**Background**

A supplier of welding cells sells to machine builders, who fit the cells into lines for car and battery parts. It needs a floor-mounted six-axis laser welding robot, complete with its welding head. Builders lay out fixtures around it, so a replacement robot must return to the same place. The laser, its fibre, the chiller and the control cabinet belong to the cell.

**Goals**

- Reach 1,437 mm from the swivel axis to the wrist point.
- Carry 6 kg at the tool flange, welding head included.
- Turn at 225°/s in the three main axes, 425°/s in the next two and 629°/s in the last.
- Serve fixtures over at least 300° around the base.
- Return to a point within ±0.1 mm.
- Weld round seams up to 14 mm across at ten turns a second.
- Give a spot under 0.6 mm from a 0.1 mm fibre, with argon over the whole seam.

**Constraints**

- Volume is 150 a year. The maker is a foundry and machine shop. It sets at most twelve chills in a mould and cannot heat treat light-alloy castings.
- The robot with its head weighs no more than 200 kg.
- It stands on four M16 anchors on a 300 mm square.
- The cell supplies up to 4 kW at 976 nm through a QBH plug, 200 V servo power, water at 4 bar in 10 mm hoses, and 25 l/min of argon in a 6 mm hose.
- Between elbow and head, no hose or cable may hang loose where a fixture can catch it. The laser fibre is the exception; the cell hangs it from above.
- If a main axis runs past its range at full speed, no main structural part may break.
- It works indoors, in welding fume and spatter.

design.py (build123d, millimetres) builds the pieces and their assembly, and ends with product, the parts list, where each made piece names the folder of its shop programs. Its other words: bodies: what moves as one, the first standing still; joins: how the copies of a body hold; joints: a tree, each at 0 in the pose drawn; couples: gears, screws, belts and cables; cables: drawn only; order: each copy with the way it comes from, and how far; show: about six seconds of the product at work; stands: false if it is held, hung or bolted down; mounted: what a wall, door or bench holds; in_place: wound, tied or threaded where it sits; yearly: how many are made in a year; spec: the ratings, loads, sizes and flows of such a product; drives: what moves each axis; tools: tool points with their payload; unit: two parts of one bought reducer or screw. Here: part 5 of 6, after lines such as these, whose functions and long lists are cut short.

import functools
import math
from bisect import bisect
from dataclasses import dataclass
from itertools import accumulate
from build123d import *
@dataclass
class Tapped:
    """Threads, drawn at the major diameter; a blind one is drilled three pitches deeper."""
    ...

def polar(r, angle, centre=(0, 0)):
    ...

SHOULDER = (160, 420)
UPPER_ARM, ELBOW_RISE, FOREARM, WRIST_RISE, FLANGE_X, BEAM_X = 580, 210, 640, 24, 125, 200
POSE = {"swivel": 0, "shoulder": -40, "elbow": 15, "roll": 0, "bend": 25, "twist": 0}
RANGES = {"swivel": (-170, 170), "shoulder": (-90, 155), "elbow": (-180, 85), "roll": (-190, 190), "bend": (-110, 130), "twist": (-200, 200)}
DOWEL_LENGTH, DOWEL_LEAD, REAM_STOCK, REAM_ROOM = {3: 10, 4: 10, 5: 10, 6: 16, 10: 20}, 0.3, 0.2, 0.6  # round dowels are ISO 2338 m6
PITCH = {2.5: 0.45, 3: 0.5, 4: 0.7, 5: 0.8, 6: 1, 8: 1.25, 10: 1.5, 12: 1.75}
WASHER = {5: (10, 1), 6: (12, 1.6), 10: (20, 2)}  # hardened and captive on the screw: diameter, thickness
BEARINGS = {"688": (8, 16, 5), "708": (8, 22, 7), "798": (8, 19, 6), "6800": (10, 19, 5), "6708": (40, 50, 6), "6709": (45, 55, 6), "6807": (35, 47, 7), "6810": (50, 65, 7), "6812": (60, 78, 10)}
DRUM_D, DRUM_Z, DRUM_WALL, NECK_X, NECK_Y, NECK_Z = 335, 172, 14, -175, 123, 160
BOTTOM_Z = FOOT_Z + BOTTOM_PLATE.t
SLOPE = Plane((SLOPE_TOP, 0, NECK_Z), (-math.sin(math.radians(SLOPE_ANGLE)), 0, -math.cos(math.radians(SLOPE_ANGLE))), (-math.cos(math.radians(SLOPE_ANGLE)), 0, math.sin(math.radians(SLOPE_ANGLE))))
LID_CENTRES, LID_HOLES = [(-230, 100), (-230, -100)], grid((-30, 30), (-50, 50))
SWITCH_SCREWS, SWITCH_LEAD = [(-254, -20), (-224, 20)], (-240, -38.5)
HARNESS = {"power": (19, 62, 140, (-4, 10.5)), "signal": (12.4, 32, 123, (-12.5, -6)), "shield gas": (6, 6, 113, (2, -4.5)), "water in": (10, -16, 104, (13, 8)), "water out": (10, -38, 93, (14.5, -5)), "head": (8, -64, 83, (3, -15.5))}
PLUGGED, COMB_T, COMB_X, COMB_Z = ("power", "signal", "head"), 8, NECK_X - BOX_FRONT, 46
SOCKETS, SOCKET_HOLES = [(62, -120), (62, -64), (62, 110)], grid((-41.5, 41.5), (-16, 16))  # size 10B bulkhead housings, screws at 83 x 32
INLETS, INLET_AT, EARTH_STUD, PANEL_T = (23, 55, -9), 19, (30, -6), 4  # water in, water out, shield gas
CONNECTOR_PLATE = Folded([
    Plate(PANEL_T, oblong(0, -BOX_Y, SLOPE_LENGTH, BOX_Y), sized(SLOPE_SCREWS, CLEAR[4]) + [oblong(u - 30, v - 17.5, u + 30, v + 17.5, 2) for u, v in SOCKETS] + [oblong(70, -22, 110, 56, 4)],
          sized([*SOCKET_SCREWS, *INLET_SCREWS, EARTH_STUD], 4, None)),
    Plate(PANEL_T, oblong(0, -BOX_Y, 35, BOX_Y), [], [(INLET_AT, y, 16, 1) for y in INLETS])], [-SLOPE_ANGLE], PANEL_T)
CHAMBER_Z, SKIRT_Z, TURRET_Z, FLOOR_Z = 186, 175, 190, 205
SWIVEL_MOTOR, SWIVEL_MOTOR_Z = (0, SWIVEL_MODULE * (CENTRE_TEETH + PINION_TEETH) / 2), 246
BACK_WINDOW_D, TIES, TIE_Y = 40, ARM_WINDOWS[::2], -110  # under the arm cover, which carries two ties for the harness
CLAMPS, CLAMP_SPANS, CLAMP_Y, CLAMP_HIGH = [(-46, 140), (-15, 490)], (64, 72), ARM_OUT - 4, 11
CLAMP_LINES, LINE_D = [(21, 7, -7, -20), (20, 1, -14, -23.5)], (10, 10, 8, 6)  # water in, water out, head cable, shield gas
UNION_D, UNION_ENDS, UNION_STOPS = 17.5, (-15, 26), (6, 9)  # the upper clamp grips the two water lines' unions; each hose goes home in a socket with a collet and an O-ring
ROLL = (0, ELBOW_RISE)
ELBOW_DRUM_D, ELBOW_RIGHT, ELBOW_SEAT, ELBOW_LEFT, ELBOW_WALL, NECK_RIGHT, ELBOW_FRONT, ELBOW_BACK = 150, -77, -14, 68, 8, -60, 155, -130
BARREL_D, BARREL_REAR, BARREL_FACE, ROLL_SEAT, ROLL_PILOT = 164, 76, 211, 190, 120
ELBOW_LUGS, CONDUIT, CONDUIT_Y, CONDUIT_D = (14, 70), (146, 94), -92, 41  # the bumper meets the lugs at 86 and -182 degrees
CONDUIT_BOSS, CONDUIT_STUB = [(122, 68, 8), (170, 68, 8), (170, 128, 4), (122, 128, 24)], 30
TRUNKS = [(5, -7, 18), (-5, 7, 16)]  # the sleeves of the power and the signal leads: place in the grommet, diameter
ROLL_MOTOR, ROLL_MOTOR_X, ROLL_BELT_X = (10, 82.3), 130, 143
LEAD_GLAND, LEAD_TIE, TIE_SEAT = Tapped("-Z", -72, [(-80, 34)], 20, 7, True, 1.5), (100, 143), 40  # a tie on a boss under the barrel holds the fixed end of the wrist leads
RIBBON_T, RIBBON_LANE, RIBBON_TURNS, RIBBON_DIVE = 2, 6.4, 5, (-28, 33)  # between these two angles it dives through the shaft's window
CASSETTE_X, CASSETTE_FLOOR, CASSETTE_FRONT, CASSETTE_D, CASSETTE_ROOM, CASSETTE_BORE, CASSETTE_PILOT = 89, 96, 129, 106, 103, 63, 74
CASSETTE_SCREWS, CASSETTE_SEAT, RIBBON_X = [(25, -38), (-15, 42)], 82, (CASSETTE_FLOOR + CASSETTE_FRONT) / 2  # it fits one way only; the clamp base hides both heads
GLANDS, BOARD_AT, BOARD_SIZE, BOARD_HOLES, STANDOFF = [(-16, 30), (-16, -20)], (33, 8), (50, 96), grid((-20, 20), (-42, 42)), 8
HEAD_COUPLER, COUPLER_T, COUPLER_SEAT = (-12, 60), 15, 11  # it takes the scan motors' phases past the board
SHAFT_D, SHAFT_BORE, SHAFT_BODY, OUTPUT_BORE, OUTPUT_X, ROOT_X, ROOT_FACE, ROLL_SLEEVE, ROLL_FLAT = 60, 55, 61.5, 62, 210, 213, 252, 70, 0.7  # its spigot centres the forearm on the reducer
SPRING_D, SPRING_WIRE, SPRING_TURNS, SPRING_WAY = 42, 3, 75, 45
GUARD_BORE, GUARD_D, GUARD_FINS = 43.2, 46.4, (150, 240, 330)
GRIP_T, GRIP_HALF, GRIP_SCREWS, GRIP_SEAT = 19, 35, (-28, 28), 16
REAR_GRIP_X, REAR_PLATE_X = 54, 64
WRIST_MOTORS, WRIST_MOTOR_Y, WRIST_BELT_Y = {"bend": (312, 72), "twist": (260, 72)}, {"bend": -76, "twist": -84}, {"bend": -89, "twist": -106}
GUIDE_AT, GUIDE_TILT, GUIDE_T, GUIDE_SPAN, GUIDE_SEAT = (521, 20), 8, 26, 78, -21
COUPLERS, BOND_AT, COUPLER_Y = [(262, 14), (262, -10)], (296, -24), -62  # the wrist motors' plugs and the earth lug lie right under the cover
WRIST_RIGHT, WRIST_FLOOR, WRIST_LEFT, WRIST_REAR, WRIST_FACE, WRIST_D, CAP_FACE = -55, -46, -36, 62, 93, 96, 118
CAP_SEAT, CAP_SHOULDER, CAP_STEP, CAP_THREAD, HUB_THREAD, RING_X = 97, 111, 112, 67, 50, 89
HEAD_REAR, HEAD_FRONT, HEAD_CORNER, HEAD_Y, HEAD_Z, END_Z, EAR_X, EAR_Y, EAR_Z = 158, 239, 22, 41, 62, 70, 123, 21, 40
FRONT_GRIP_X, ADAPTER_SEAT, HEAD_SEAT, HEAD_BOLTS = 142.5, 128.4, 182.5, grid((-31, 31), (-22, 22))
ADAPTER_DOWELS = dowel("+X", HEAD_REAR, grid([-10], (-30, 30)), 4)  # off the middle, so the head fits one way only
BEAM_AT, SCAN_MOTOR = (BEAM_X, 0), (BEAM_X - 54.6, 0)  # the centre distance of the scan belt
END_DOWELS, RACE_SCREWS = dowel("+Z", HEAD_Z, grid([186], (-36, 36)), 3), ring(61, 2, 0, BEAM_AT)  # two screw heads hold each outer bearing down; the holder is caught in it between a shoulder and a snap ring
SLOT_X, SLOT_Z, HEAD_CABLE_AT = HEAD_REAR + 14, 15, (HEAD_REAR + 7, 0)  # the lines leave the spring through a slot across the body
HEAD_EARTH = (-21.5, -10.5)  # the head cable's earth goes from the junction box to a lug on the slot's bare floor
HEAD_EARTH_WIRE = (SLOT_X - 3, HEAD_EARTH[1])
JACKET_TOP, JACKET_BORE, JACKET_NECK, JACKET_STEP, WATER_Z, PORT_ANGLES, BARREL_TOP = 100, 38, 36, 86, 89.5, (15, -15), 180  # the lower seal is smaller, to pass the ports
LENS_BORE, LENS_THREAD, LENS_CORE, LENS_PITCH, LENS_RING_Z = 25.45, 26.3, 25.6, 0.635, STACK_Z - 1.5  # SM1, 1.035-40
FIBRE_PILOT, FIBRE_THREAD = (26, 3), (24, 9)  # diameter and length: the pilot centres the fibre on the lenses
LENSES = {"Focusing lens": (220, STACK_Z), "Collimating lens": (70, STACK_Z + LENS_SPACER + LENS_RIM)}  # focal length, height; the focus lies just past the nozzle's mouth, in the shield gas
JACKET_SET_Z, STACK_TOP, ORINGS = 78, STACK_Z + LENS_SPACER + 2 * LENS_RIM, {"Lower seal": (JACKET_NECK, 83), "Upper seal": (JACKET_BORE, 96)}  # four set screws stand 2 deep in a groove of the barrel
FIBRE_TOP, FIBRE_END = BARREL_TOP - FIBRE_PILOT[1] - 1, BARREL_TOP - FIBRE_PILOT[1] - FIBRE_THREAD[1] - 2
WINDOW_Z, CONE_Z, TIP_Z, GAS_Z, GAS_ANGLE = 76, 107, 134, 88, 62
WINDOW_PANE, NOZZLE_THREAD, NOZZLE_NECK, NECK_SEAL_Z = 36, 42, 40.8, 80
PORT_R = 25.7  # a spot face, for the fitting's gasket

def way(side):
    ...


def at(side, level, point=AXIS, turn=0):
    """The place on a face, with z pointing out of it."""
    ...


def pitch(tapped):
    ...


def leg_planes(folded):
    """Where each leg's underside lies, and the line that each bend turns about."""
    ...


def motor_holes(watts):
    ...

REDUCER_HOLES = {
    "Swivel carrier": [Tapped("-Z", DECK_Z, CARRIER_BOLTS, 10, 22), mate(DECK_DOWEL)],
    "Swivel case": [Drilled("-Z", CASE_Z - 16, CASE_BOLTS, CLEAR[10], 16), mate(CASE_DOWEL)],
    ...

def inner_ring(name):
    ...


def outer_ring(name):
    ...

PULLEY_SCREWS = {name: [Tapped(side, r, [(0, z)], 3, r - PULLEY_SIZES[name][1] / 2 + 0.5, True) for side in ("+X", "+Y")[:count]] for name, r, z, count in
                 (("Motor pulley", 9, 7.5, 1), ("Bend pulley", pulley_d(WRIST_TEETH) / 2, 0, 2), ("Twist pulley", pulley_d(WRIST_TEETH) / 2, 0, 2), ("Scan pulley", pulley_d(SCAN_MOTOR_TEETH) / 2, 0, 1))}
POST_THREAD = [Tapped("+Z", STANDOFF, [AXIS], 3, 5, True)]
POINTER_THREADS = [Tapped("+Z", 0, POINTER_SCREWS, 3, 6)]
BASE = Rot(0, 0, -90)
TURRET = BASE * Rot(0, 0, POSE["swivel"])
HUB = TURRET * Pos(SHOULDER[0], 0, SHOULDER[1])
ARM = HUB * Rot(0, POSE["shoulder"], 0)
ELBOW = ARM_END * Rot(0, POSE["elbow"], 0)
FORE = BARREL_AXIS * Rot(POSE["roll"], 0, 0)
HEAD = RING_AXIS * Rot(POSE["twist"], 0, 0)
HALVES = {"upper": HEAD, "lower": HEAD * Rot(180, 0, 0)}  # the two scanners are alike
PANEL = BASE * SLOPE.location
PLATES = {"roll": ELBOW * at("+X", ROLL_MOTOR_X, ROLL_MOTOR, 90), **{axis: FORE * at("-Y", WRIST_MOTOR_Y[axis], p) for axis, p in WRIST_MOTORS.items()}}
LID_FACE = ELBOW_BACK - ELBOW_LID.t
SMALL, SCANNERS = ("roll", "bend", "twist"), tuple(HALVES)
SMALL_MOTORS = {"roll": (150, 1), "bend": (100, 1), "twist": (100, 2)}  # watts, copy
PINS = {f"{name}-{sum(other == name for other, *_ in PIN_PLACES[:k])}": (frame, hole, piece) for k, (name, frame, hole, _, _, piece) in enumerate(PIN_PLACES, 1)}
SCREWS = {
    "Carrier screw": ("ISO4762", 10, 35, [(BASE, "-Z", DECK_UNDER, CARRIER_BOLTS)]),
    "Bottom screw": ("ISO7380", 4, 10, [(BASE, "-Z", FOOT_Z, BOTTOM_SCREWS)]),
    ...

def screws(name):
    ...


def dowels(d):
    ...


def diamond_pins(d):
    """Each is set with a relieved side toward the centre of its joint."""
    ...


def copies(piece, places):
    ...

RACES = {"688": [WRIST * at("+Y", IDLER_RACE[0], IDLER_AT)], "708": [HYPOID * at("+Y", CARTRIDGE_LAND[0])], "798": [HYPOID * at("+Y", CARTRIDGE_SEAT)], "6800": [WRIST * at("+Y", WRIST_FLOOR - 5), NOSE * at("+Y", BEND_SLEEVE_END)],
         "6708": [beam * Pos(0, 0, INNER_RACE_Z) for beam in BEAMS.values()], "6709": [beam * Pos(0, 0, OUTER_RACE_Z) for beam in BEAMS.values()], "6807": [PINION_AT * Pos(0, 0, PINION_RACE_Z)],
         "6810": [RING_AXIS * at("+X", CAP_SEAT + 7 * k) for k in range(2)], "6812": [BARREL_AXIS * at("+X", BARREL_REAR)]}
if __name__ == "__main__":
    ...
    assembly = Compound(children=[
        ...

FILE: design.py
        *copies(inner_ring("6812"), RACES["6812"]),  # Inner ring 6812
        *copies(outer_ring("6812"), RACES["6812"]),  # Outer ring 6812
        *dowels(3),  # Dowel 3
        *dowels(4),  # Dowel 4
        *diamond_pins(3),  # Diamond pin 3
        *diamond_pins(4),  # Diamond pin 4
        *diamond_pins(5),  # Diamond pin 5
        *diamond_pins(6),  # Diamond pin 6
        *diamond_pins(10),  # Diamond pin 10
        *screws("Carrier screw"),  # Carrier screw
        *screws("Bottom screw"),  # Bottom screw
        *screws("Box screw"),  # Box screw
        *screws("Panel screw"),  # Panel screw
        *screws("Socket screw"),  # Socket screw
        *screws("Lid screw"),  # Lid screw
        *screws("Inlet cover screw"),  # Inlet cover screw
        *screws("Switch screw"),  # Switch screw
        *screws("Earth screw"),  # Earth screw
        *screws("Earth stud screw"),  # Earth stud screw
        *screws("Base clamp screw"),  # Base clamp screw
        *screws("Turret clamp screw"),  # Turret clamp screw
        *screws("Centre gear screw"),  # Centre gear screw
        *screws("Swivel case screw"),  # Swivel case screw
        *screws("Pinion set screw"),  # Pinion set screw
        *screws("Swivel motor screw"),  # Swivel motor screw
        *screws("Bay screw"),  # Bay screw
        *screws("Side screw"),  # Side screw
        *screws("Shoulder case screw"),  # Shoulder case screw
        *screws("Shoulder motor screw"),  # Shoulder motor screw
        *screws("Hub screw"),  # Hub screw
        *screws("Hub cap screw"),  # Hub cap screw
        *screws("Elbow bumper screw"),  # Elbow bumper screw
        *screws("Arm cover screw"),  # Arm cover screw
        *screws("Hose clamp screw"),  # Hose clamp screw
        *screws("Elbow ring screw"),  # Elbow ring screw
        *screws("Elbow carrier screw"),  # Elbow carrier screw
        *screws("Elbow motor screw"),  # Elbow motor screw
        *screws("Small motor screw"),  # Small motor screw
        *screws("Motor plate screw"),  # Motor plate screw
        *screws("Pulley set screw"),  # Pulley set screw
        *screws("Roll set screw"),  # Roll set screw
        *screws("Roll case screw"),  # Roll case screw
        *screws("Hatch screw"),  # Hatch screw
        *screws("Duct screw"),  # Duct screw
        *screws("Neck cover screw"),  # Neck cover screw
        *screws("Box cover screw"),  # Box cover screw
        *screws("Barrel cover screw"),  # Barrel cover screw
        *screws("Blanking screw"),  # Blanking screw
        *screws("Coupler screw"),  # Coupler screw
        *screws("Bond screw"),  # Bond screw
        *screws("Board screw"),  # Board screw
        *screws("Elbow lid screw"),  # Elbow lid screw
        *screws("Cassette screw"),  # Cassette screw
        *screws("Clamp base screw"),  # Clamp base screw
        *screws("Spring clamp screw"),  # Spring clamp screw
        *screws("Root screw"),  # Root screw
        *screws("Bend case screw"),  # Bend case screw
        *screws("Guide screw"),  # Guide screw
        *screws("Forearm cover screw"),  # Forearm cover screw
        *screws("Wrist screw"),  # Wrist screw
        *screws("Cartridge screw"),  # Cartridge screw
        *screws("Pinion tail screw"),  # Pinion tail screw
        *screws("Idler screw"),  # Idler screw
        *screws("Grease plug screw"),  # Grease plug screw
        *screws("Gear cover screw"),  # Gear cover screw
        *screws("Wrist cap screw"),  # Wrist cap screw
        *screws("Adapter screw"),  # Adapter screw
        *screws("Head screw"),  # Head screw
        *screws("Head earth screw"),  # Head earth screw
        *screws("Race screw"),  # Race screw
        *screws("End plate screw"),  # End plate screw
        *screws("Scan motor screw"),  # Scan motor screw
        *screws("Jacket screw"),  # Jacket screw
        *screws("Window holder screw"),  # Window holder screw
        *screws("Barrel set screw"),  # Barrel set screw
        *screws("Shield screw"),  # Shield screw
        *screws("Bracket screw"),  # Bracket screw
        *screws("Pointer screw"),  # Pointer screw
    ])


def point(frame, *p):
    return list((frame * Pos(*p)).position) if p else list(frame.position)


def toward(frame, side):
    return list((frame * Pos(way(side))).position - frame.position)


def named(name, *numbers):
    """Copies of a piece: the numbers given, or for a screw those of all its patterns."""
    return [f"{name}-{k}" for k in numbers or range(1, 1 + (sum(len(pattern[3]) for pattern in SCREWS[name][3]) if name in SCREWS else 1))]


def listed(*items):
    return [copy for item in items for copy in (named(item) if isinstance(item, str) else named(*item))]


def made(folder, material, finish, **more):
    return {"folder": folder, "material": material, "finish": finish, **more}


def threads(cuts):
    return [{"male": False, "d": c.m, "pitch": pitch(c), "from": point(at(c.side, c.level, p)), "to": point(at(c.side, c.level, p), 0, 0, -c.depth)} for c in cuts if isinstance(c, Tapped) for p in c.points]


def stud(d, fine, length):
    return [{"male": True, "d": d, "pitch": fine, "from": [0, 0, 0], "to": [0, 0, -length]}]


def thread(male, d, fine, axis, start, end):
    """A thread on the piece's own axis."""
    return {"male": male, "d": d, "pitch": fine, "from": list(way("+" + axis) * start), "to": list(way("+" + axis) * end)}


def bought(name, finish, material, grams, tapped=()):
    return {"bought": name, "finish": finish, "material": material, "grams": grams, **({"threads": tapped} if tapped else {})}


def unit(name, parts):
    return {part: bought(name, "steel", "steel", grams, threads(REDUCER_HOLES.get(part, ()))) for part, grams in parts.items()}


def motor(watts, name, grams, end, finish):
    return {f"Stator {watts} W": bought(name, "black paint", "steel", grams[0], threads(motor_holes(watts))), f"Rotor {watts} W": bought(name, "steel", "steel", grams[1]), f"{end} {watts} W": bought(name, finish, "aluminium", grams[2])}


def hinge(name, on, moves, frame, side, *place):
    limits = {"range": [a - POSE[name] for a in RANGES[name]]} if name in RANGES else {}
    return {"name": name, "type": "hinge", "on": on, "moves": moves, "at": point(frame, *place), "axis": toward(frame, side), **limits}


def put(frame, side, travel, *items):
    return {"put": [copy for item in items for copy in ([item] if item[0] == "@" else listed(item))], "from": toward(frame, side), "travel": travel}


def drive(name, pattern=0, travel=None):
    """The step that drives one pattern of screws home."""
    _, _, length, patterns = SCREWS[name]
    first = 1 + sum(len(p[3]) for p in patterns[:pattern])
    frame, side, _, points = patterns[pattern]
    return put(frame, side, travel or length + 5, (name, *range(first, first + len(points))))


def pins(*pieces):
    """The dowels and diamond pins that are set into pieces."""
    return [name for name, (_, _, piece) in PINS.items() if piece in pieces]


def pinning(frame, hole):
    """The step that sets dowels and diamond pins into their holes."""
    return {"put": [name for name, place in PINS.items() if place[0] is frame and place[1] is hole], "from": toward(frame, hole.side), "travel": DOWEL_LENGTH[hole.d]}


def group(name, first, *steps):
    return {"group": name, "steps": [{"put": listed(*first)}, *steps]}


def rings(name, k):
    return (f"Inner ring {name}", k), (f"Outer ring {name}", k)


def servo(watts, k):
    return (f"Stator {watts} W", k), (f"Rotor {watts} W", k), (f"{'Encoder' if watts == 30 else 'Brake and encoder'} {watts} W", k)


def small_drive(k):
    """A small motor on its plate, with its pulley."""
    axis = SMALL[k - 1]
    return [group(f"{axis} motor", servo(*SMALL_MOTORS[axis]), put(PLATES[axis], "+Z", 30, ("Motor plate", k)), drive("Small motor screw", k - 1), put(PLATES[axis], "+Z", 30, ("Motor pulley", k)), drive("Pulley set screw", k - 1)),
            put(PLATES[axis], "+Z", 150, f"@{axis} motor"), drive("Motor plate screw", k - 1)]


def scanner(k):
    """One tilted plate in its holder. The belt is laid into the open room; then the end plate comes down with the motor, whose pulley drops into the belt."""
    half = SCANNERS[k - 1]
    frame = HALVES[half]
    return [group(f"{half} holder", [("Plate holder", k)], put(frame, "-Z", 50, *rings("6709", k)), put(frame, "-Z", 45, ("Snap ring", k)), put(frame, "-Z", 15, *rings("6708", k)),
                  put(frame, "+Z", 65, ("Tilted plate", k)), put(frame, "+Z", 15, ("Retaining ring", k))),
            pinning(frame, END_DOWELS), put(frame, "+Z", 65, f"@{half} holder"), drive("Race screw", k - 1, 25), put(frame, "+Z", 20, ("Scan belt", k)),
            group(f"{half} motor", servo(30, k), put(frame, "-Z", 15, ("Scan pulley", k)), drive("Pulley set screw", 2 + k)),
            group(f"{half} end plate", [("End plate", k)], put(frame, "+Z", 25, f"@{half} motor"), put(frame, "-Z", 10, ("Nut", 3 + 2 * k, 4 + 2 * k)), drive("Scan motor screw", k - 1)),
            put(frame, "+Z", 25, f"@{half} end plate"), drive("End plate screw", k - 1)]


GREY, WHITE = "#4a484f paint", "#e6e7e4 paint"
KINDS = {"6810": "angular contact ball bearing 71810, one of a pair matched back to back", "708": "angular contact ball bearing 708 AC", "798": "angular contact ball bearing 719/8 AC"}
A356, ALU, STEEL, SHEET, ALLOY, SHIM, TOUGH = "aluminium A356", "aluminium 6061-T6", "steel C45", "steel DC01", "alloy steel 42CrMo4", "stainless steel 304", "structural steel S355"

# Supply. The controller stands in its own cabinet with the fuses and the contactor, and is left out; its three cables plug into three differently coded sockets on the base.
#   Motor rail     200 V three-phase from the controller's six servo drivers, through the power socket: 16 A contacts for the three large motors, 10 A for the small ones and the brakes.
#   Earth          one core in each power lead and in the head cable, a wire from the power socket to the stud on the connector plate, a 1.5 mm2 bond from that stud to the forearm, and a wire from the junction box to the lug in the head's body.
#   Brake rail     24 V 3 A from the controller, two cores in each power lead; the brakes close when it is off.
#   Encoder rail   5 V 1 A and one serial pair for each encoder, through the signal socket. The 3.6 V battery in the connector box joins behind that socket, so the counts stay when it is unplugged.
#   Head rail      200 V from two more drivers, through the head socket and the coupler on the elbow lid. 5 V 0.3 A go over the battery board, whose 3.6 V cell keeps the head's encoders counting.
#   Stop circuit   24 V 0.1 A through the overrun switch and the pendant's stop button; it holds in the contactor that feeds all the drivers.
#   Shield gas     argon, 25 l a minute, from the flow controller and solenoid valve in the laser's cabinet, through the small inlet on the base and the black hose to the nozzle. The line is rated for 6 bar, and takes no compressed air.
# Axis               driver   peak    power, earth and brake lead           encoder lead    plugs
#   swivel             1      12 A    4 x 0.75 and 2 x 0.2 mm2, 6 mm        4 mm            on the motor
#   shoulder           2      28 A    4 x 1.5 and 2 x 0.3 mm2, 8 mm         4 mm            on the motor; the power takes two contacts a phase
#   elbow              3      12 A    4 x 0.75 and 2 x 0.2 mm2, 6 mm        4 mm            on the motor
#   roll               4      4.5 A   4 x 0.3 and 2 x 0.14 mm2, 4 mm        4 mm            on the motor, behind the neck cover
#   bend, twist        5, 6   3.3 A   4 x 0.3 and 2 x 0.14 mm2, 4 mm        4 mm each       a coupler each, under the forearm cover
#   scan plates        7, 8   1.2 A   both in the 8 mm head cable, with a switched 5 V core for the pointer; the junction box has a plug for each motor and for the pointer
def course(*legs):
    """Stations (body, place, heading) along legs (body, points). A point of six numbers gives its heading too."""
    marks = [(body, (FRAMES[body] * Pos(p[:3])).position, (FRAMES[body] * Pos(p[3:] or (0, 0, 0))).position - FRAMES[body].position) for body, points in legs for p in points]
    steps = [(b[1] - a[1]).normalized() for a, b in zip(marks, marks[1:])]
    return [(body, here, (given if given.length else before + after).normalized()) for (body, here, given), before, after in zip(marks, steps[:1] + steps, steps + steps[-1:])]


def quarter(place, ahead, aside, r, end=0):
    """Three points with their headings, on a quarter circle that turns from ahead to aside. It starts at place, or ends there if end is 1."""
    a, b = Vector(ahead).normalized(), Vector(aside).normalized()
    return [(*(Vector(place) + a * r * (math.sin(t) - end) + b * r * (1 - math.cos(t) - end)), *(a * math.cos(t) + b * math.sin(t))) for t in (0, math.pi / 4, math.pi / 2)]


def beside(stations, r, angle):
    """The same way, r from its middle."""
    across, out = Vector(0.3, 0.1, 1), []
    for body, here, heading in stations:
        across = (across - heading * across.dot(heading)).normalized()
        out.append((body, here + across.rotate(Axis((0, 0, 0), heading), angle) * r, heading))
    return out


def cable(d, finish, stations):
    return {"d": d, "finish": finish, "through": [[body, list(here), list(heading)] for body, here, heading in stations]}


def riser(start, line):
    """From the connector plate, once round under the deck and up the cable tube; the metre between its two clamps takes up the swivel."""
    d, y, r, (x, side) = HARNESS[line]
    low, rise = BOTTOM_Z + d / 2 + 0.5, 55
    loop = [(*polar(r, a), z, *polar(1, a - 90), 0) for a, z in ((125, 44), (65, 36), (5, 28), (-55, low + 2))]
    inward = [(-0.2 * r, -0.95 * r, low, -1, 0.1, 0), (-40 - 0.5 * r, -0.45 * r, low, 0, 1, 0), (x - rise, side, low, 1, 0, 0)]
    return [("base", [start, (-246, (start[1] + y) / 2, 64 if start[2] > 60 else 42), (COMB_X - COMB_T / 2, y, COMB_Z, 1, 0, 0), *loop, *inward, (x, side, low + rise, 0, 0, 1)]),
            ("turret", [(x, side, FLOOR_Z + COMB_T / 2, 0, 0, 1)])]


def under(u, v, depth):
    """A place behind the connector plate."""
    return tuple(SLOPE.from_local_coords((u, v, -depth)))


def socket(k):
    return (*under(*SOCKETS[k], 9), *-SLOPE.z_dir)


def inlet(k):
    return (*(SLOPE.location * leg_planes(CONNECTOR_PLATE)[1][0].location * Pos(INLET_AT, INLETS[k], -9)).position, 1, 0, 0)


def trunk(k):
    """The power leads (0) or the signal leads (1), from their socket to the elbow."""
    s, (u, v, _) = 1 - 2 * k, TRUNKS[k]
    ties = [(x + 9 * s, TIE_Y, z, 0, 0, 1) for x, z in TIES]
    return course(*riser(socket(k), PLUGGED[k]), ("turret", [(14 + 4 * s, -34 + 8 * s, 274 + 7 * s), (50 + 6 * s, -118 + 5 * s, 282), (120 + 6 * s, -172 + 2 * s, 310 - 6 * s), (148 + 9 * s, -186, 360 - 2 * s)]),
                  ("upper arm", [(-13 + 9 * s, -175, 12), (-29 + 9 * s, -146, 78), (-40.5 + 8.5 * s, -121, 126), ties[0], (-54 + 9 * s, -104, 292), ties[1], (-30 + 9 * s, -123, 496), (-14 + 7 * s, -164, 546 - 6 * s)]),
                  ("elbow", [(56 + 4 * s, -206, 16 - 8 * s), (124 + 5 * s, -180, 76 - 7 * s), *[(CONDUIT[0] + u, y, CONDUIT[1] + v, 0, 1, 0) for y in (CONDUIT_Y - CONDUIT_STUB, CONDUIT_Y)], (CONDUIT[0] + u - 5, -62, CONDUIT[1] + v)]))


def to_cassette(slot):
    """One of the five wrist leads, which lie side by side: from the conduit past the tie, to where it is laid flat."""
    x = LEAD_TIE[0] + LEAD_PITCH * slot
    return [("elbow", [(x + 30 - 2 * slot, -34, 100 + 2 * slot), (x + 10, -8, 118 + slot), *quarter((x, TIE_SEAT + 10, LEAD_TIE[1] - 2), (0, 1, 0), (0, 0, 1), LEAD_BEND, 1),
                       (RIBBON_X + RIBBON_LANE * slot, (CASSETTE_ROOM - RIBBON_T) / 2, ELBOW_RISE - 20, 0, 0, 1)])]


def ribbon(slot):
    """Its lane of the clock spring, from the cassette's wall in to the hollow shaft and through its window."""
    x, outer, inner, count = RIBBON_X + RIBBON_LANE * slot, (CASSETTE_ROOM - RIBBON_T) / 2, (SHAFT_BODY + RIBBON_T) / 2, 8 * RIBBON_TURNS
    turns = [(outer + (inner - outer) * k / count, (360 * RIBBON_TURNS + RIBBON_DIVE[0]) * k / count) for k in range(count + 1)] + [(LEAD_WAY, RIBBON_DIVE[1])]
    return course(("elbow", [to_cassette(slot)[0][1][-1], *[(x, *polar(r, a, ROLL), 0, *polar(1, a + 90)) for r, a in turns[:count // 2]]]), ("forearm", [(x, *polar(r, a), 0, *polar(1, a + 90)) for r, a in turns[count // 2:]]))


def from_cassette(slot, *tail):
    """Round again: along the guard tube, up through the front window and down under the forearm cover."""
    x, y, sweep = RIBBON_X + RIBBON_LANE * slot, LEAD_PITCH * slot, math.radians(90 - RIBBON_DIVE[1]) - LEAD_PITCH * slot / LEAD_WAY
    turn = [(x + LEAD_WAY * sweep * (1 - math.cos(t)), *polar(LEAD_WAY, a := RIBBON_DIVE[1] + math.degrees(sweep * math.sin(t))), math.sin(t), *polar(math.cos(t), a + 90)) for t in (0, math.pi / 4, math.pi / 2)]
    up = quarter((ROOT_X, *turn[-1][1:3]), (1, 0, 0), (0, 0, 1), LEAD_BEND)
    return course(("forearm", [*turn, *up, *quarter((*up[-1][:2], 44), (0, 0, 1), (0, -1, 0), 24 + y), *quarter((up[-1][0], -42, 68 + y), (0, -1, 0), (0, 0, -1), 24 + y)[:2], *tail]))


def coupler_end(n, s, end):
    """Where the power (s = 1) or the signal lead meets a wrist motor's coupler, from the rear (end = -1) or the front."""
    return (COUPLERS[n][0] + 18 * end, COUPLER_Y - COUPLER_T / 2, COUPLERS[n][1] + 4 * s, 1, 0, 0)


def flying_lead(n, s):
    """From its coupler to the twist (0) or the bend motor, between the two."""
    middle, z = sum(x for x, _ in WRIST_MOTORS.values()) / 2, 72 + 4 * s - 2 * n
    return course(("forearm", [coupler_end(n, s, 1), (middle + 6 * n + 3, -70 + 2 * s, 26 - 12 * n), (middle + 4 * n - 2, -62 + 2.2 * s, 44), (middle + 4.4 * n - 2.2, -34, z, 0, 1, 0), (middle + 13 * n - 6.5, -8, z, 2 * n - 1, 1, 0)]))


def leads(k):
    """One lead of each of the six motors: (diameter, the station where it leaves the trunk, its way on from there)."""
    s, (gland_x, gland_y) = 1 - 2 * k, LEAD_GLAND.points[0]
    down = [(gland_x + 0.5 - 3.5 * s, gland_y, LEAD_GLAND.level + z, 0, 0, -1) for z in (8, -24)]
    return [(6 - 2 * k, IN_TURRET, [("turret", [(-26, 4 + 6 * s, 272 + 20 * k), (-44, 30, 300 + 62 * k), (-46, SWIVEL_MOTOR[1] - 14, SWIVEL_MOTOR_Z + 61 + 70 * k, 0, 1, 0)])]),
            (8 - 4 * k, IN_TURRET, [("turret", [(28, 8 + 6 * s, 276 + 6 * s), (92 + 6 * s, 48, 302), (146 + 8 * s, 126, 312), (SHOULDER[0] + 8 * s, 155, SHOULDER[1] - 66, 0, 0, 1)])]),
            (6 - 2 * k, IN_ELBOW, [("elbow", [(124, -34, 72 + 4 * s), (102, 2, 48 + 4 * s), (76, 40 + 4 * s, 56), (44, 43 + 4 * s, 68), (-50, 40 + 4 * s, 68), (-86, 36 + 4 * s, 28), *down,
                                              (-52, 46 + 30 * k, -126 - 6 * k), (-8, 58 + 66 * k, -96), (0, 61 + 70 * k, -52, 0, 0, 1)])]),
            (4, IN_ELBOW, [("elbow", [(112, -36, 100 + 3 * s), (74, -14 + 4 * s, 116), (56, ROLL_MOTOR[0] + 4 * s, 118), (47, ROLL_MOTOR[0] + 4 * s, ROLL_MOTOR[1] + 25, -0.3, 0, -1)])]),
            *[(4, IN_ELBOW, to_cassette(slot)) for slot in WRIST_SLOTS[k]]]


def spring_line():
    """The line of the conduit spring in the forearm's frame: straight through the roll axis and the wrist, bowed through the guide."""
    tool = Pos(FOREARM, 0, 0) * Rot(0, POSE["bend"], 0) * Pos(0, 0, WRIST_RISE)
    start, leave, enter, end = Vector(REAR_GRIP_X - GRIP_T / 2 + 2, 0, 0), Vector(268, 0, 0), (tool * Pos(WRIST_REAR - 4, 0, 0)).position, (tool * Pos(FRONT_GRIP_X + GRIP_T / 2 - 2, 0, 0)).position
    bow = Edge.make_spline([leave, (420, 0, 13), (GUIDE_AT[0], 0, GUIDE_AT[1] + 2), (610, 0, 22), enter], [(1, 0, 0), (end - enter).normalized()])
    return Wire([Edge.make_line(start, leave), bow, Edge.make_line(enter, end)])


def in_spring(r, angle, count, turns=0):
    """Stations r from the spring's middle, which wind round it so many turns."""
    line, out = spring_line(), []
    for k in range(count + 1):
        middle, ahead = line @ (k / count), line % (k / count)
        off = Vector(0, r, 0).rotate(Axis((0, 0, 0), ahead), angle + 360 * turns * k / count)
        heading = (ahead * line.length + ahead.cross(off) * (2 * math.pi * turns)).normalized()
        body = "elbow" if middle.X < BARREL_REAR else "forearm" if middle.X < FOREARM + 6 else "wrist" if middle.X < FOREARM + FLANGE_X - 12 else "head"
        out.append((body, (FORE * Pos(middle + off)).position, (FORE * Pos(heading)).position - FORE.position))
    return out


def supply(k):
    """Water in, water out, the head cable or the shield gas, from the connector plate to the clamp at the top of the upper arm."""
    start, line = ((inlet(0), "water in"), (inlet(1), "water out"), (socket(2), "head"), (inlet(2), "shield gas"))[k]
    out, up = ((7, 4), (-5, 3), (5, -6), (-5, -6))[k]
    steps = [(-9, 9), (UNION_ENDS[0], UNION_STOPS[0]) if k < 2 else (-9, 9)]
    clamps = [(x + lines[k], CLAMP_Y - CLAMP_HIGH, z + step, 0, 0, 1) for (x, z), lines, pair in zip(CLAMPS, CLAMP_LINES, steps) for step in pair]
    return [*riser(start, line), ("turret", [(36 + up, 12 + out, 254 + up), (104, 24 + out, 236 + up), (142 + out, -6, 226 + up), (140 + out, -64, 226 + up), (162 + out, -116, 226 + up), (208 + out / 2, -160, 238 + up), (219 + out, -198 - up, 322)]),
            ("upper arm", [(12 + out, -205 - up, -48), (-2 + out, -200 - up, 16), (-34 + CLAMP_LINES[0][k], -182, 76), *clamps[:2], (-42 + CLAMP_LINES[0][k], CLAMP_Y - CLAMP_HIGH + 2, 310), *clamps[2:]])]


def hose(k, angle, *tail):
    """A 6 mm hose from the upper arm, in a wide loop over the elbow and through the spring to its fitting on the head."""
    x = CLAMPS[1][0] + CLAMP_LINES[1][k]
    start = [(x, CLAMP_Y - CLAMP_HIGH, CLAMPS[1][1] + z, 0, 0, 1) for z in ((UNION_STOPS[1], UNION_ENDS[1]) if k < 2 else [9])]
    out = 7 * (1 - min(k, 2))
    return [*course(("upper arm", [*start, (x + 4, -214, 584)]), ("elbow", [(-24 + out, -250, 84), (-40 + out, -204, 164), (-62 + out, -110, 196), (-58 + out, -30, 206), (0, *polar(9, angle, ROLL), 1, 0, 0)])),
            *in_spring(9, angle, 28)[:-1], *course(("head", tail))]


def fitting(half, angle, z):
    """The mouth of a push-in fitting on the head."""
    return (*polar(PORT_R + 14, angle, BEAM_AT), z * half, *polar(-1, angle), 0)


FRAMES = {"base": BASE, "turret": TURRET, "upper arm": ARM, "elbow": ELBOW, "forearm": FORE, "head": HEAD}
RUBBER, RED, BLUE, EARTH_CORE = "black rubber", "#c62a30 plastic", "#1f6fc6 plastic", "green and yellow plastic"
BOARD_FACE = ELBOW_BACK + STANDOFF
LEAD_PITCH, LEAD_BEND, LEAD_WAY, WRIST_SLOTS = 4.05, 15, (GUARD_D + SHAFT_BORE) / 4, [(1, -2), (2, -1)]  # the power and the signal leads of bend and twist; the bond lies in the middle
FOREARM_LEADS = {0: from_cassette(0, (228, -68, 40), (226, -78, 4), (246, -74, -26), (BOND_AT[0] - 14, COUPLER_Y - 2.2, BOND_AT[1], 1, 0, 0)),
                 **{slots[n]: from_cassette(slots[n], *quarter(coupler_end(1 - n, 1 - 2 * k, -1)[:3], (0, 0.1 * slots[n], -1), (1, 0, 0), LEAD_BEND + 1, 1)) for k, slots in enumerate(WRIST_SLOTS) for n in range(2)}}
IN_TURRET, IN_ELBOW = len(course(*riser(socket(0), "power"))), len(trunk(0))
MOTOR_LEADS = [[beside(trunk(k)[:leaves], 5.5 - 1.3 * k, 60 * n) + course(*tail) for n, (_, leaves, tail) in enumerate(leads(k))] for k in range(2)]
EARTH_CORES = MOTOR_LEADS[0][:4] + [stations + ribbon(slot)[1:] + FOREARM_LEADS[slot][1:] for stations, slot in zip(MOTOR_LEADS[0][4:], WRIST_SLOTS[0])]
STUD_END, COUPLER_TOP = under(EARTH_STUD[0], EARTH_STUD[1] - 14, 2.2), ELBOW_BACK + COUPLER_T
HEAD_LEADS = [  # in a loop that lasts the elbow's whole range to the battery board, and on to the junction box
    course(*supply(2), ("upper arm", [(-26, -204, 560)]), ("elbow", [(-72, -252, 4), (-172, -200, 14), (-234, -104, 4), (-216, -30, -17), (LID_FACE - 24, *GLANDS[1], 1, 0, 0), (ELBOW_BACK, *GLANDS[1], 1, 0, 0), (BOARD_FACE + 16, 8, -20, 0, 1, 0)])),
    [*course(("elbow", [(BOARD_FACE + 16, 8, 30, 0, -1, 0), (ELBOW_BACK, *GLANDS[0], -1, 0, 0), (LID_FACE - 24, *GLANDS[0], -1, 0, 0), (-226, -14, 78), (-196, -14, 154), (-104, -4, 200), (-16, *polar(8, 180, ROLL), 1, 0, 0)])),
     *in_spring(8, 180, 28)[:-1], *course(("head", [(HEAD_CABLE_AT[0] - 26, -8, 0, 1, 0, 0), *[(HEAD_CABLE_AT[0], y, 0, 0, -1, 0) for y in (-34, -HEAD_Y - 2)]]))],
]
PHASES = [course(("elbow", [(ELBOW_BACK, *GLANDS[k], 1, 0, 0), (-104, HEAD_COUPLER[0] + 2 * s, 36 - 22 * k), (-96, HEAD_COUPLER[0] + 11 * s, 50), (COUPLER_TOP, HEAD_COUPLER[0] + 11 * s, HEAD_COUPLER[1], -1, 0, 0)])) for k, s in ((0, 1), (1, -1))]
SCAN_LEADS = [course(("head", [(168, -58, 50 * s, 0, 0, s), (158, -52, 90 * s), (SCAN_MOTOR[0], -24, 106 * s, 0, 1, 0)])) for s in (1, -1)]
FLYING_LEADS = [[flying_lead(n, s) for n in range(2)] for s in (1, -1)]
CABLES = [
    *[cable(d, RUBBER, stations) for k in range(2) for (d, _, _), stations in zip(leads(k), MOTOR_LEADS[k])],
    *[cable(d, RUBBER, stations) for slots in WRIST_SLOTS for slot in slots for d, stations in ((RIBBON_T, ribbon(slot)), (4, FOREARM_LEADS[slot]))],
    *[cable(4, RUBBER, stations) for stations in (*FLYING_LEADS[0], *FLYING_LEADS[1], *PHASES)],
    *[cable(TRUNKS[k][2], RUBBER, trunk(k)[IN_TURRET + 1:-1]) for k in range(2)],  # the sleeves over both trunks, from the turret to the elbow
    cable(4, RUBBER, course(("base", [socket(1), (-262, 30, 96), (-243, -26, 118), (*SWITCH_LEAD, 148, 0, 0, 1), (*SWITCH_LEAD, NECK_Z + 5, 0, 0, 1)]))),  # overrun switch
    cable(3, RUBBER, course(("base", [(*LID_CENTRES[0], NECK_Z - 18, 0, 0, -1), (-240, 70, 108), (-258, -10, 88), socket(1)[:3]]))),  # encoder battery
    cable(3, EARTH_CORE, course(("base", [socket(0), under(54, -102, 30), under(36, -58, 24), (*STUD_END, 0, -1, 0)]))),  # to the earth stud
    cable(3, EARTH_CORE, [*course(("base", [(*STUD_END, 0, 1, 0), under(42, -40, 22)])), *trunk(0)[1:], *course(*to_cassette(0))]),  # the bond
    cable(RIBBON_T, EARTH_CORE, ribbon(0)), cable(3, EARTH_CORE, FOREARM_LEADS[0]),
    *[cable(LINE_D[k], finish, course(*supply(k))) for k, finish in ((0, RED), (1, BLUE), (3, RUBBER))],
    cable(6, RED, hose(0, 80, (166, 38, 8, 0.15, 1, 0), (194, 60, 16), (236, 54, 40), (265, 28, 70), fitting(1, PORT_ANGLES[0], WATER_Z))),
    cable(6, BLUE, hose(1, 10, (168, 40, 0, 0.15, 1, 0), (198, 63, 5), (244, 46, 28), (266, 6, 66), fitting(1, PORT_ANGLES[1], WATER_Z))),
    cable(6, RUBBER, hose(3, -70, (167, 38, -9, 0.1, 1, 0), (184, 66, -28), (218, 66, -68), fitting(-1, GAS_ANGLE, GAS_Z))),  # shield gas, to the nozzle
    *[cable(d, RUBBER, stations) for d, stations in zip((8, 8, 4, 4), HEAD_LEADS + SCAN_LEADS)],
    *[cable(1.5, EARTH_CORE, stations) for stations in (*EARTH_CORES, *FLYING_LEADS[0], HEAD_LEADS[0] + HEAD_LEADS[1], *SCAN_LEADS)],  # the earth cores inside the power leads, to each motor's frame
    cable(3, EARTH_CORE, course(("head", [(HEAD_EARTH_WIRE[0], -HEAD_Y - 2, HEAD_EARTH[1], 0, 1, 0), (SLOT_X - 2.5, HEAD_EARTH[0] - 14, HEAD_EARTH[1], 0, 1, 0)]))),  # to the head's earth lug
    cable(3, RUBBER, course(("head", [(181, -58, 50, 0, 0, 1), (193, -58, 76), (210, -58, 58), (212, -59, 4, 0, 0, -1)]))),  # pointer
    cable(SPRING_WIRE, "#9a9ea6 steel", in_spring((SPRING_D - SPRING_WIRE) / 2, 0, 4 * SPRING_TURNS, SPRING_TURNS)),
]

SHOW = [
    {"move": {"swivel": -85, "shoulder": 38, "elbow": -3, "bend": -35}, "seconds": 1.3},
    {"move": {"swivel": -68, "shoulder": 48, "elbow": -18, "bend": -30, "upper plate": 1440, "lower plate": 1440}, "seconds": 1.3, "steady": True},
    {"move": {"swivel": 85, "shoulder": 36, "elbow": -6, "roll": -20, "bend": -30, "twist": -25}, "seconds": 1.3},
    {"move": {"swivel": 70, "roll": 20, "twist": 25, "upper plate": 2880, "lower plate": 0}, "seconds": 1.3, "steady": True},
    {"move": {"swivel": 0, "shoulder": 0, "elbow": 0, "roll": 0, "bend": 0, "twist": 0}, "seconds": 1.1},
]

product = {
    "name": "Laser welding robot",
    "yearly": 150,
    "pieces": {
        "Base": made("base", "cast iron", GREY),
        "Bottom plate": made("bottom_plate", SHEET, GREY),
        "Cable tube": made("cable_tube", STEEL, "blackened steel"),
        "Tube liner": made("tube_liner", "PA12", "white plastic"),
        "Swivel stop": made("swivel_stop", TOUGH, "blackened steel"),
        "Shoulder stop": made("shoulder_stop", TOUGH, WHITE),
        "Elbow stop": made("elbow_stop", TOUGH, "blackened steel"),
        "Connector box": made("connector_box", A356, GREY),
        "Connector plate": made("connector_plate", SHEET, GREY),
        "Box lid": made("box_lid", SHEET, GREY),
        "Inlet cover": made("inlet_cover", SHEET, GREY),
        "Base cable clamp": made("base_cable_clamp", "PA12", "white plastic"),
        "Turret cable clamp": made("turret_cable_clamp", "PA12", "black plastic"),
        "Turret": made("turret", "ductile iron", GREY),
        "Centre gear": made("centre_gear", ALLOY, "steel"),
        "Swivel pinion": made("swivel_pinion", ALLOY, "steel"),
        "Bay cover": made("bay_cover", SHEET, GREY),
        "Side cover": made("side_cover", SHEET, GREY),
        "Upper arm": made("upper_arm", A356, WHITE),
        "Hub cap": made("hub_cap", SHEET, WHITE),
        "Arm cover": made("arm_cover", SHEET, WHITE),
        "Elbow housing": made("elbow_housing", A356, WHITE),
        "Duct cover": made("duct_cover", "PA12", WHITE),
        "Hatch": made("hatch", SHEET, WHITE),
        "Neck cover": made("neck_cover", SHEET, WHITE),
        "Box cover": made("box_cover", SHEET, WHITE),
        "Barrel cover": made("barrel_cover", SHEET, WHITE),
        "Elbow lid": made("elbow_lid", SHEET, WHITE),
        "Battery board": made("battery_board", "FR4", "green"),
        "Motor plate": made("motor_plate", SHEET, "zinc steel"),
        "Roll pulley": made("roll_pulley", ALU, "aluminium"),
        "Lead cassette": made("lead_cassette", "PA12", "white plastic"),
        "Hollow shaft": made("hollow_shaft", STEEL, "blackened steel"),
        "Clamp base": made("clamp_base", ALU, "aluminium"),
        "Spring clamp": made("spring_clamp", ALU, "black anodised aluminium"),
        "Forearm": made("forearm", A356, WHITE),
        "Forearm cover": made("forearm_cover", A356, WHITE),
        "Spring bush": made("spring_bush", "PA12", "white plastic"),
        "Spring guide": made("spring_guide", "acetal (POM)", "black plastic"),
        "Wrist body": made("wrist_body", A356, WHITE),
        "Gear cover": made("gear_cover", SHEET, WHITE),
        "Twist shaft": made("twist_shaft", ALLOY, "steel"),
        "Idler pin": made("idler_pin", ALLOY, "steel"),
        "Idler": made("idler", ALLOY, "steel"),
        "Pinion gear": made("pinion_gear", ALLOY, "steel"),
        "Cartridge": made("cartridge", STEEL, WHITE),
        "Cartridge shim": made("cartridge_shim", SHIM, "stainless steel"),
        "Cap shim": made("cap_shim", SHIM, "stainless steel"),
        "Wrist cap": made("wrist_cap", ALU, WHITE, threads=[thread(False, CAP_THREAD, 1, "X", WRIST_FACE - 3, CAP_SEAT - 1)]),
        "Bearing nut": made("bearing_nut", STEEL, "blackened steel", threads=[thread(True, CAP_THREAD, 1, "X", CAP_SEAT - 6, CAP_SEAT - 1.5)]),
        "Flange": made("flange", STEEL, "nickel", threads=[thread(True, HUB_THREAD, 1, "X", RING_X, CAP_SEAT - 1.5)]),
        "Flange nut": made("flange_nut", STEEL, "blackened steel", threads=[thread(False, HUB_THREAD, 1, "X", CAP_SEAT - 7, CAP_SEAT)]),
        "Adapter": made("adapter", ALU, "aluminium"),
        "Head body": made("head_body", ALU, "#b4bbd0 anodised aluminium"),
        "End plate": made("end_plate", ALU, "aluminium"),
        "Plate holder": made("plate_holder", ALU, "black anodised aluminium"),
        "Water jacket": made("water_jacket", ALU, "aluminium"),
        "Barrel": made("barrel", "stainless steel 303", "stainless steel", threads=[thread(False, FIBRE_THREAD[0], 1, "Z", FIBRE_TOP, FIBRE_END), thread(False, LENS_THREAD, LENS_PITCH, "Z", END_Z + 2.2, LENS_RING_Z + 1)]),
        "Window holder": made("window_holder", ALU, "aluminium", threads=[thread(False, NOZZLE_THREAD, 1, "Z", CONE_Z, CONE_Z - 12)]),
        "Nozzle": made("nozzle", "copper", "copper", threads=[thread(True, NOZZLE_THREAD, 1, "Z", CONE_Z - 2, CONE_Z - 10)]),
        "Air knife": made("air_knife", ALU, "aluminium"),
        "Head shield": made("head_shield", "aluminium 5052-H32", "#7d8498 anodised aluminium"),
        "Side bracket": made("side_bracket", "aluminium 5052-H32", "#3a3a42 anodised aluminium"),
        **unit("hollow cycloidal reducer RV-50C class, 32.5:1, with main bearings", {"Swivel carrier": 7000, "Swivel case": 7000, "Swivel sleeve": 900}),
        **unit("cycloidal reducer RV-60N class, 121:1, with main bearings", {"Shoulder case": 2400, "Shoulder output": 5200, "Shoulder input": 300}),
        **unit("cycloidal reducer RV-25N class, 121:1, with main bearings", {"Elbow case": 1700, "Elbow carrier": 2200, "Elbow input": 200}),
        **unit("large bore strain wave reducer size 32, 30:1, with crossed roller bearing", {"Roll case": 1400, "Roll output": 800, "Roll input": 600}),
        **unit("hollow strain wave reducer size 17, 50:1, with crossed roller bearing", {"Bend case": 260, "Bend output": 290, "Bend input": 110}),
        **unit("hypoid reducer gear set, 33:1, offset 24", {"Hypoid pinion": 30, "Hypoid ring": 220}),
        **motor(1600, "AC servo motor 200 V 1600 W 5.1 N m with 24 V brake and absolute encoder", (5400, 1800, 1500), "Brake and encoder", "black paint"),
        **motor(750, "AC servo motor 200 V 750 W 2.4 N m with 24 V brake and absolute encoder", (1700, 600, 800), "Brake and encoder", "aluminium"),
        **motor(150, "AC servo motor 200 V 150 W 0.48 N m with 24 V brake and absolute encoder", (470, 150, 220), "Brake and encoder", "aluminium"),
        **motor(100, "AC servo motor 200 V 100 W 0.32 N m with 24 V brake and absolute encoder", (350, 110, 220), "Brake and encoder", "aluminium"),
        **motor(30, "AC servo motor 200 V 30 W 0.1 N m with absolute encoder", (160, 40, 60), "Encoder", "aluminium"),
        **{f"{part} ring {name}": {"bought": f"BEARING {name}"} if name in ("688", "6800") else bought(f"{KINDS.get(name, 'sealed ball bearing ' + name)}, {bore} x {d} x {width}", "steel", "steel", round(share * width * (d * d - bore * bore)))
           for name, (bore, d, width) in BEARINGS.items() for part, share in (("Inner", 0.0015), ("Outer", 0.0033))},
        "Motor pulley": bought("timing pulley HTD 3M, 32 teeth, bore 8 with a 3 mm keyway", "aluminium", "aluminium", 18, threads(PULLEY_SCREWS["Motor pulley"])),
        "Bend pulley": bought("timing pulley HTD 3M, 48 teeth, bore 24", "aluminium", "aluminium", 28, threads(PULLEY_SCREWS["Bend pulley"])),
        "Twist pulley": bought("timing pulley HTD 3M, 48 teeth, bore 10", "aluminium", "aluminium", 37, threads(PULLEY_SCREWS["Twist pulley"])),
        "Scan pulley": bought("timing pulley HTD 3M, 20 teeth, one flange, bore 6", "aluminium", "aluminium", 6, threads(PULLEY_SCREWS["Scan pulley"])),
        "Roll belt": bought("timing belt HTD 435-3M-6", "black rubber", "rubber", 7),
        "Bend belt": bought("timing belt HTD 792-3M-6", "black rubber", "rubber", 12),
        "Twist belt": bought("timing belt HTD 894-3M-6", "black rubber", "rubber", 14),
        "Scan belt": bought("timing belt HTD 225-3M-6", "black rubber", "rubber", 4),
        "Swivel seal": bought("rotary shaft lip seal 55 x 68 x 8, NBR", "black rubber", "rubber NBR", 20),
        "Flange seal": bought("rotary shaft lip seal 55 x 63 x 5, NBR", "black rubber", "rubber NBR", 9),
        "Rear seal": bought("rotary shaft lip seal 48 x 55 x 4, NBR", "black rubber", "rubber NBR", 5),
        "Elbow seal": bought("rotary shaft lip seal 133 x 141 x 5, NBR", "black rubber", "rubber NBR", 18),
        "Snap ring": bought("snap ring for shafts SW 45", "blackened steel", "spring steel", 3.8),
        "Sealing cap": bought("sealing cap 19 x 4, NBR", "grey rubber", "rubber NBR", 2),
        **{name: {"bought": f"ORING {d - 2.5}x1.5"} for name, (d, _) in ORINGS.items()},
        "Window seal": {"bought": "ORING 32.5x1.5"},
        "Neck seal": {"bought": "ORING 40.5x1.5"},
        "Lens cushion": {"bought": "ORING 21.5x2"},
        **{f"Dowel {d}": {"bought": f"ISO2338 {d}x{DOWEL_LENGTH[d]}"} for d in (END_DOWELS.d, ADAPTER_DOWELS.d)},
        **{f"Diamond pin {d}": bought(f"locating pin with diamond head {d} x {DOWEL_LENGTH[d]}, hardened and ground", "steel", "steel", grams) for d, grams in ((3, 0.5), (4, 0.8), (5, 1.3), (6, 3), (10, 10))},
        "Nut": {"bought": "ISO4032 M3"},
        "Lid stud": {"bought": "STUD M3x8"},
        "Ring pin": bought("grooved pin ISO 8740 4 x 16", "steel", "steel", 1.5),
        "Pinion washer": bought("shaft end washer 4.1 x 11 x 2, hardened to 45 HRC and ground", "steel", "steel", 1.3),
        "Idler washer": bought("shaft end washer 10.5 x 2.2, hardened, countersunk for M3", "steel", "steel", 1.1),
        "Idler spacer": bought("spacer ring 8 x 10.5 x 2, hardened and ground", "steel", "steel", 0.6),
        "Twist spacer": bought("spacer sleeve 10 x 12.5 x 2.5", "steel", "steel", 1),
        "Earth lug": bought("ring cable lug M4 with toothed lock ring, 2.5 mm2", "tin", "copper", 1),
        "Pinion spacer": bought("spacer sleeve 8 x 11 x 19, ground to suit", "steel", "steel", 6),
        **{name: bought(f"heavy duty connector size 10B, bulkhead housing with coding pin and earth, 250 V, {insert}", "aluminium", "aluminium", 190)
           for name, insert in (("Power socket", "modular insert with 16 contacts of 16 A and 17 of 10 A"), ("Socket", "insert with 42 contacts of 10 A"), ("Head socket", "insert with 18 contacts of 16 A"))},
        "Spare socket cap": bought("blanking cap for a spare socket", "black plastic", "PA6", 20),
        "Encoder battery": bought("encoder battery case with plug, two primary AA cells 3.6 V with diodes and fuse", "black plastic", "ABS", 60),
        "Coupler": bought("keyed plug and socket, 15 contacts, 250 V 5 A", "white plastic", "PA6", 14),
        "Junction box": bought("junction box with three keyed plugs and an earth terminal, 250 V 5 A", "black plastic", "PA6", 70),
        **{name: bought(f"push-in bulkhead fitting M16 x 1 for {d} mm hose", "nickel", "brass", 35, stud(16, 1, 12)) for name, d in (("Water inlet", 10), ("Air inlet", 6))},
        "Head fitting": bought("push-in fitting M5 with gasket, for 6 mm hose", "nickel", "brass", 6, stud(5, 0.8, 4)),
        "Grease nipple": bought("grease nipple M6", "brass", "brass", 4, stud(6, 1, 6)),
        "Long grease nipple": bought("grease nipple M6 on a 76 mm extension", "brass", "brass", 28, stud(6, 1, 6)),
        "Wrist plug": bought("hexagon head screw plug M6 x 8 with a sealing collar", "zinc steel", "steel", 5, stud(6, 1, 8)),
        "Step down fitting": bought("push-in union reducer, two sockets for 10 and 6 mm hose, 10 bar", "nickel", "brass", 34),
        "Hose clamp": bought("split clamp block for four lines, rubber lined", "black plastic", "PA6", 20),
        "Union clamp": bought("split clamp block for two unions of 17.5 mm and two lines, rubber lined", "black plastic", "PA6", 22),

        "Harness tie": bought("cable tie on a stand-off with M4 stud", "black plastic", "PA6", 5, stud(4, 0.7, 4)),
        "Lead tie": bought("flat cable tie on a stand-off with M4 stud", "black plastic", "PA6", 2, stud(4, 0.7, 4)),
        **{name: bought("rubber edging for a cable window", "black rubber", "rubber NBR", 1) for name in ("Rear liner", "Front liner")},
        "Conduit grommet": bought("split grommet 41 with a ribbed bend guard, for two sleeves", "black rubber", "rubber NBR", 22),
        "Slot grommet": bought("split cable entry grommet 30 x 14 x 5, for 8 and 3 mm", "black rubber", "rubber NBR", 2),
        "Switch grommet": bought("grommet 8, for a 4 mm lead", "black rubber", "rubber NBR", 1),
        "Gland": bought("cable gland M25 x 1.5", "grey plastic", "PA6", 24, stud(25, 1.5, 6)),
        "Lead gland": bought("cable gland M20 x 1.5, for two leads", "black plastic", "PA6", 12, stud(20, 1.5, 6)),
        "Blanking plug": bought("blanking plug M25 x 1.5", "#e6e7e4 plastic", "PA6", 5, stud(25, 1.5, 8)),
        "Board post": bought("hexagon standoff M3 x 8, male and female", "brass", "brass", 2, stud(3, 0.5, 4) + threads(POST_THREAD)),
        "Stop sleeve": bought("urethane buffer sleeve 22 x 32 x 33", "black rubber", "TPU", 17),
        "Shoulder sleeve": bought("urethane buffer sleeve 20 x 32 x 33", "#e6e7e4 plastic", "TPU", 19),
        "Elbow bumper": bought("oval urethane buffer cap 50 x 24 x 17", "#e6e7e4 plastic", "TPU", 5),
        "Overrun switch": bought("limit switch with roller plunger, 24 V 3 A, two break contacts", "#4a484f plastic", "zinc", 160),  # the cam presses it only past the swivel's range
        "Eye bolt": bought("eye bolt DIN 580 M12", "zinc steel", "steel", 170, stud(12, 1.75, 20)),
        "Tilted plate": bought("plane parallel plate, fused silica, 34 x 16, coated for 976 nm", "clear", "glass", 41),
        "Retaining ring": bought("optic retaining ring 34", "black anodised aluminium", "aluminium", 1),
        **{name: bought(f"plano-convex lens 25.4, f {focal}, fused silica, coated for 976 nm", "clear", "glass", 5) for name, (focal, _) in LENSES.items()},
        "Lens spacer": bought("lens spacer 25.4 x 13", "black anodised aluminium", "aluminium", 3),
        "Lens ring": bought("threaded retaining ring SM1", "black anodised aluminium", "aluminium", 1, [thread(True, LENS_THREAD, LENS_PITCH, "Z", 0, 3)]),
        "Dust cap": bought("dust cap for a QBH receptacle", "#f0d020 plastic", "TPE", 2),
        "Shield window": bought("protective window 36 x 2, fused silica", "clear", "glass", 4.5),
        "Fibre socket": bought("QBH fibre receptacle", "stainless steel", "stainless steel", 85, [thread(True, FIBRE_THREAD[0], 1, "Z", -FIBRE_PILOT[1], -FIBRE_PILOT[1] - FIBRE_THREAD[1])]),
        "Pointer": bought("red line laser module with adjustable aim, 5 V 1 mW", "black anodised aluminium", "aluminium", 50, threads(POINTER_THREADS)),
        **{name: {"bought": f"{kind} {'M' * (kind != 'TAPPING')}{m}x{length}", "finish": "blackened steel" if patterns[0][0] in (BASE, PANEL, TURRET, HUB) else "zinc steel"} for name, (kind, m, length, patterns) in SCREWS.items() if kind != "captive"},
        **{name: bought(f"socket head cap screw M{m} x {length}, 12.9, zinc flake coated to ISO 10683, with a captive hardened washer", "zinc steel", "steel", round(0.0065 * m * m * (length + 3 * m)), stud(m, PITCH[m], length - WASHER[m][1]))
           for name, (kind, m, length, _) in SCREWS.items() if kind == "captive"},
    },
    "bodies": {
        "base": listed("Base"),
        "turret": listed("Turret", "Swivel case", "Swivel seal", "Stator 750 W", "Brake and encoder 750 W", "Outer ring 6807", "Bay cover", "Side cover", ("Eye bolt", 1, 2), ("Grease nipple", 1, 2), ("Grease plug screw", 2, 3), "Shoulder case",
                         "Stator 1600 W", "Brake and encoder 1600 W", "Turret cable clamp", "Turret clamp screw", "Swivel case screw", "Swivel motor screw", "Bay screw", "Side screw", "Shoulder case screw", "Shoulder motor screw",
                         ("Blanking screw", 4)) + pins("Turret"),
        "centre gear": listed("Swivel sleeve", "Centre gear", "Centre gear screw"),
        "swivel rotor": listed("Rotor 750 W", "Swivel pinion", "Pinion set screw", "Inner ring 6807"),
        "shoulder rotor": listed("Rotor 1600 W", "Shoulder input"),
        "upper arm": listed("Upper arm", "Shoulder output", "Hub cap", "Arm cover", ("Harness tie", 1, 2), "Shoulder stop", "Shoulder sleeve", "Elbow stop", "Elbow bumper", "Hose clamp", "Union clamp", ("Step down fitting", 1, 2), "Elbow case",
                            "Hub screw", "Hub cap screw", "Elbow bumper screw", "Arm cover screw", "Hose clamp screw", "Elbow ring screw") + pins("Upper arm"),
        "elbow rotor": listed(("Rotor 750 W", 2), "Elbow input"),
        "elbow": listed("Elbow housing", "Elbow carrier", "Elbow seal", "Long grease nipple", ("Grease plug screw", 1), ("Stator 750 W", 2), ("Brake and encoder 750 W", 2), "Duct cover", "Neck cover", "Box cover", "Barrel cover", "Hatch",
                        ("Blanking plug", 1, 2), "Conduit grommet", "Lead gland", "Lead tie", "Elbow lid", ("Gland", 1, 2), ("Board post", 1, 2, 3, 4), "Battery board", "Coupler", "Motor plate", "Stator 150 W", "Brake and encoder 150 W",
                        "Roll case", "Roll belt", "Outer ring 6812", "Lead cassette", "Cassette screw", "Clamp base", "Spring clamp", "Elbow carrier screw", "Elbow motor screw", ("Small motor screw", 1, 2), ("Motor plate screw", 1, 2), "Roll case screw", "Hatch screw",
                        "Duct screw", "Neck cover screw", "Box cover screw", "Barrel cover screw", ("Blanking screw", 1, 2, 3), ("Coupler screw", 1), "Board screw", "Elbow lid screw", "Clamp base screw", ("Spring clamp screw", 1, 2)) + pins("Elbow housing"),
        **{f"{axis} rotor": listed((f"Rotor {watts} W", copy), ("Motor pulley", k), ("Pulley set screw", k)) for k, (axis, (watts, copy)) in enumerate(SMALL_MOTORS.items(), 1)},
        "roll wave generator": listed("Roll input", "Roll pulley", "Roll set screw"),
        "forearm": listed("Forearm", "Roll output", "Hollow shaft", "Rear liner", "Front liner", "Inner ring 6812", "Forearm cover", "Spring bush", "Spring guide", "Bend case", ("Motor plate", 2, 3), ("Stator 100 W", 1, 2),
                          ("Brake and encoder 100 W", 1, 2), ("Coupler", 2, 3), ("Earth lug", 2), "Bend belt", "Twist belt", "Root screw", "Bend case screw", "Guide screw", "Forearm cover screw", ("Small motor screw", 3, 4, 5, 6),
                          ("Motor plate screw", 3, 4, 5, 6), ("Coupler screw", 2, 3), "Bond screw") + pins("Forearm"),
        "bend wave generator": listed("Bend input", "Bend pulley", ("Pulley set screw", 6, 7), ("Outer ring 6800", 2)),
        "wrist": listed("Wrist body", "Bend output", "Gear cover", "Idler pin", "Idler spacer", "Idler washer", "Idler screw", "Inner ring 688", "Outer ring 6800", "Cartridge", "Cartridge shim", "Outer ring 708", "Outer ring 798", "Wrist cap", "Cap shim", ("Outer ring 6810", 1, 2),
                        "Bearing nut", "Flange seal", "Rear seal", "Sealing cap", ("Wrist plug", 1, 2), "Wrist screw", "Cartridge screw", "Gear cover screw", "Wrist cap screw") + pins("Wrist body"),
        "twist shaft": listed("Twist shaft", "Twist pulley", "Twist spacer", ("Pulley set screw", 8, 9), ("Inner ring 6800", 1, 2)),
        "idler": listed("Idler", "Outer ring 688"),
        "hypoid pinion": listed("Hypoid pinion", "Pinion gear", "Pinion spacer", "Pinion washer", "Pinion tail screw", "Inner ring 708", "Inner ring 798"),
        "head": listed("Flange", "Flange nut", "Hypoid ring", ("Ring pin", 1, 2), ("Inner ring 6810", 1, 2), "Adapter", ("Spring clamp", 2), "Head body", ("End plate", 1, 2), ("Earth lug", 3), "Head earth screw", "Slot grommet", ("Outer ring 6708", 1, 2), ("Outer ring 6709", 1, 2),
                       ("Stator 30 W", 1, 2), ("Encoder 30 W", 1, 2), ("Nut", 5, 6, 7, 8), ("Scan belt", 1, 2), "Water jacket", "Barrel", *ORINGS, *LENSES, "Lens spacer", "Lens cushion", "Lens ring", "Fibre socket", "Dust cap",
                       ("Head fitting", 1, 2, 3), "Window holder", "Shield window", "Window seal", "Neck seal", "Nozzle", "Air knife", "Head shield", "Side bracket", "Pointer", "Junction box", ("Spring clamp screw", 3, 4), "Adapter screw", "Head screw", "Race screw",
                       "End plate screw", "Scan motor screw", "Jacket screw", "Window holder screw", "Barrel set screw", "Shield screw", "Bracket screw", "Pointer screw") + pins("Flange", "Adapter", "Head body"),
        **{f"{half} holder": listed(*[(name, k) for name in ("Plate holder", "Snap ring", "Tilted plate", "Retaining ring", "Inner ring 6708", "Inner ring 6709")]) for k, half in enumerate(SCANNERS, 1)},
        **{f"{half} rotor": listed(("Rotor 30 W", k), ("Scan pulley", k), ("Pulley set screw", 3 + k)) for k, half in enumerate(SCANNERS, 1)},
    },
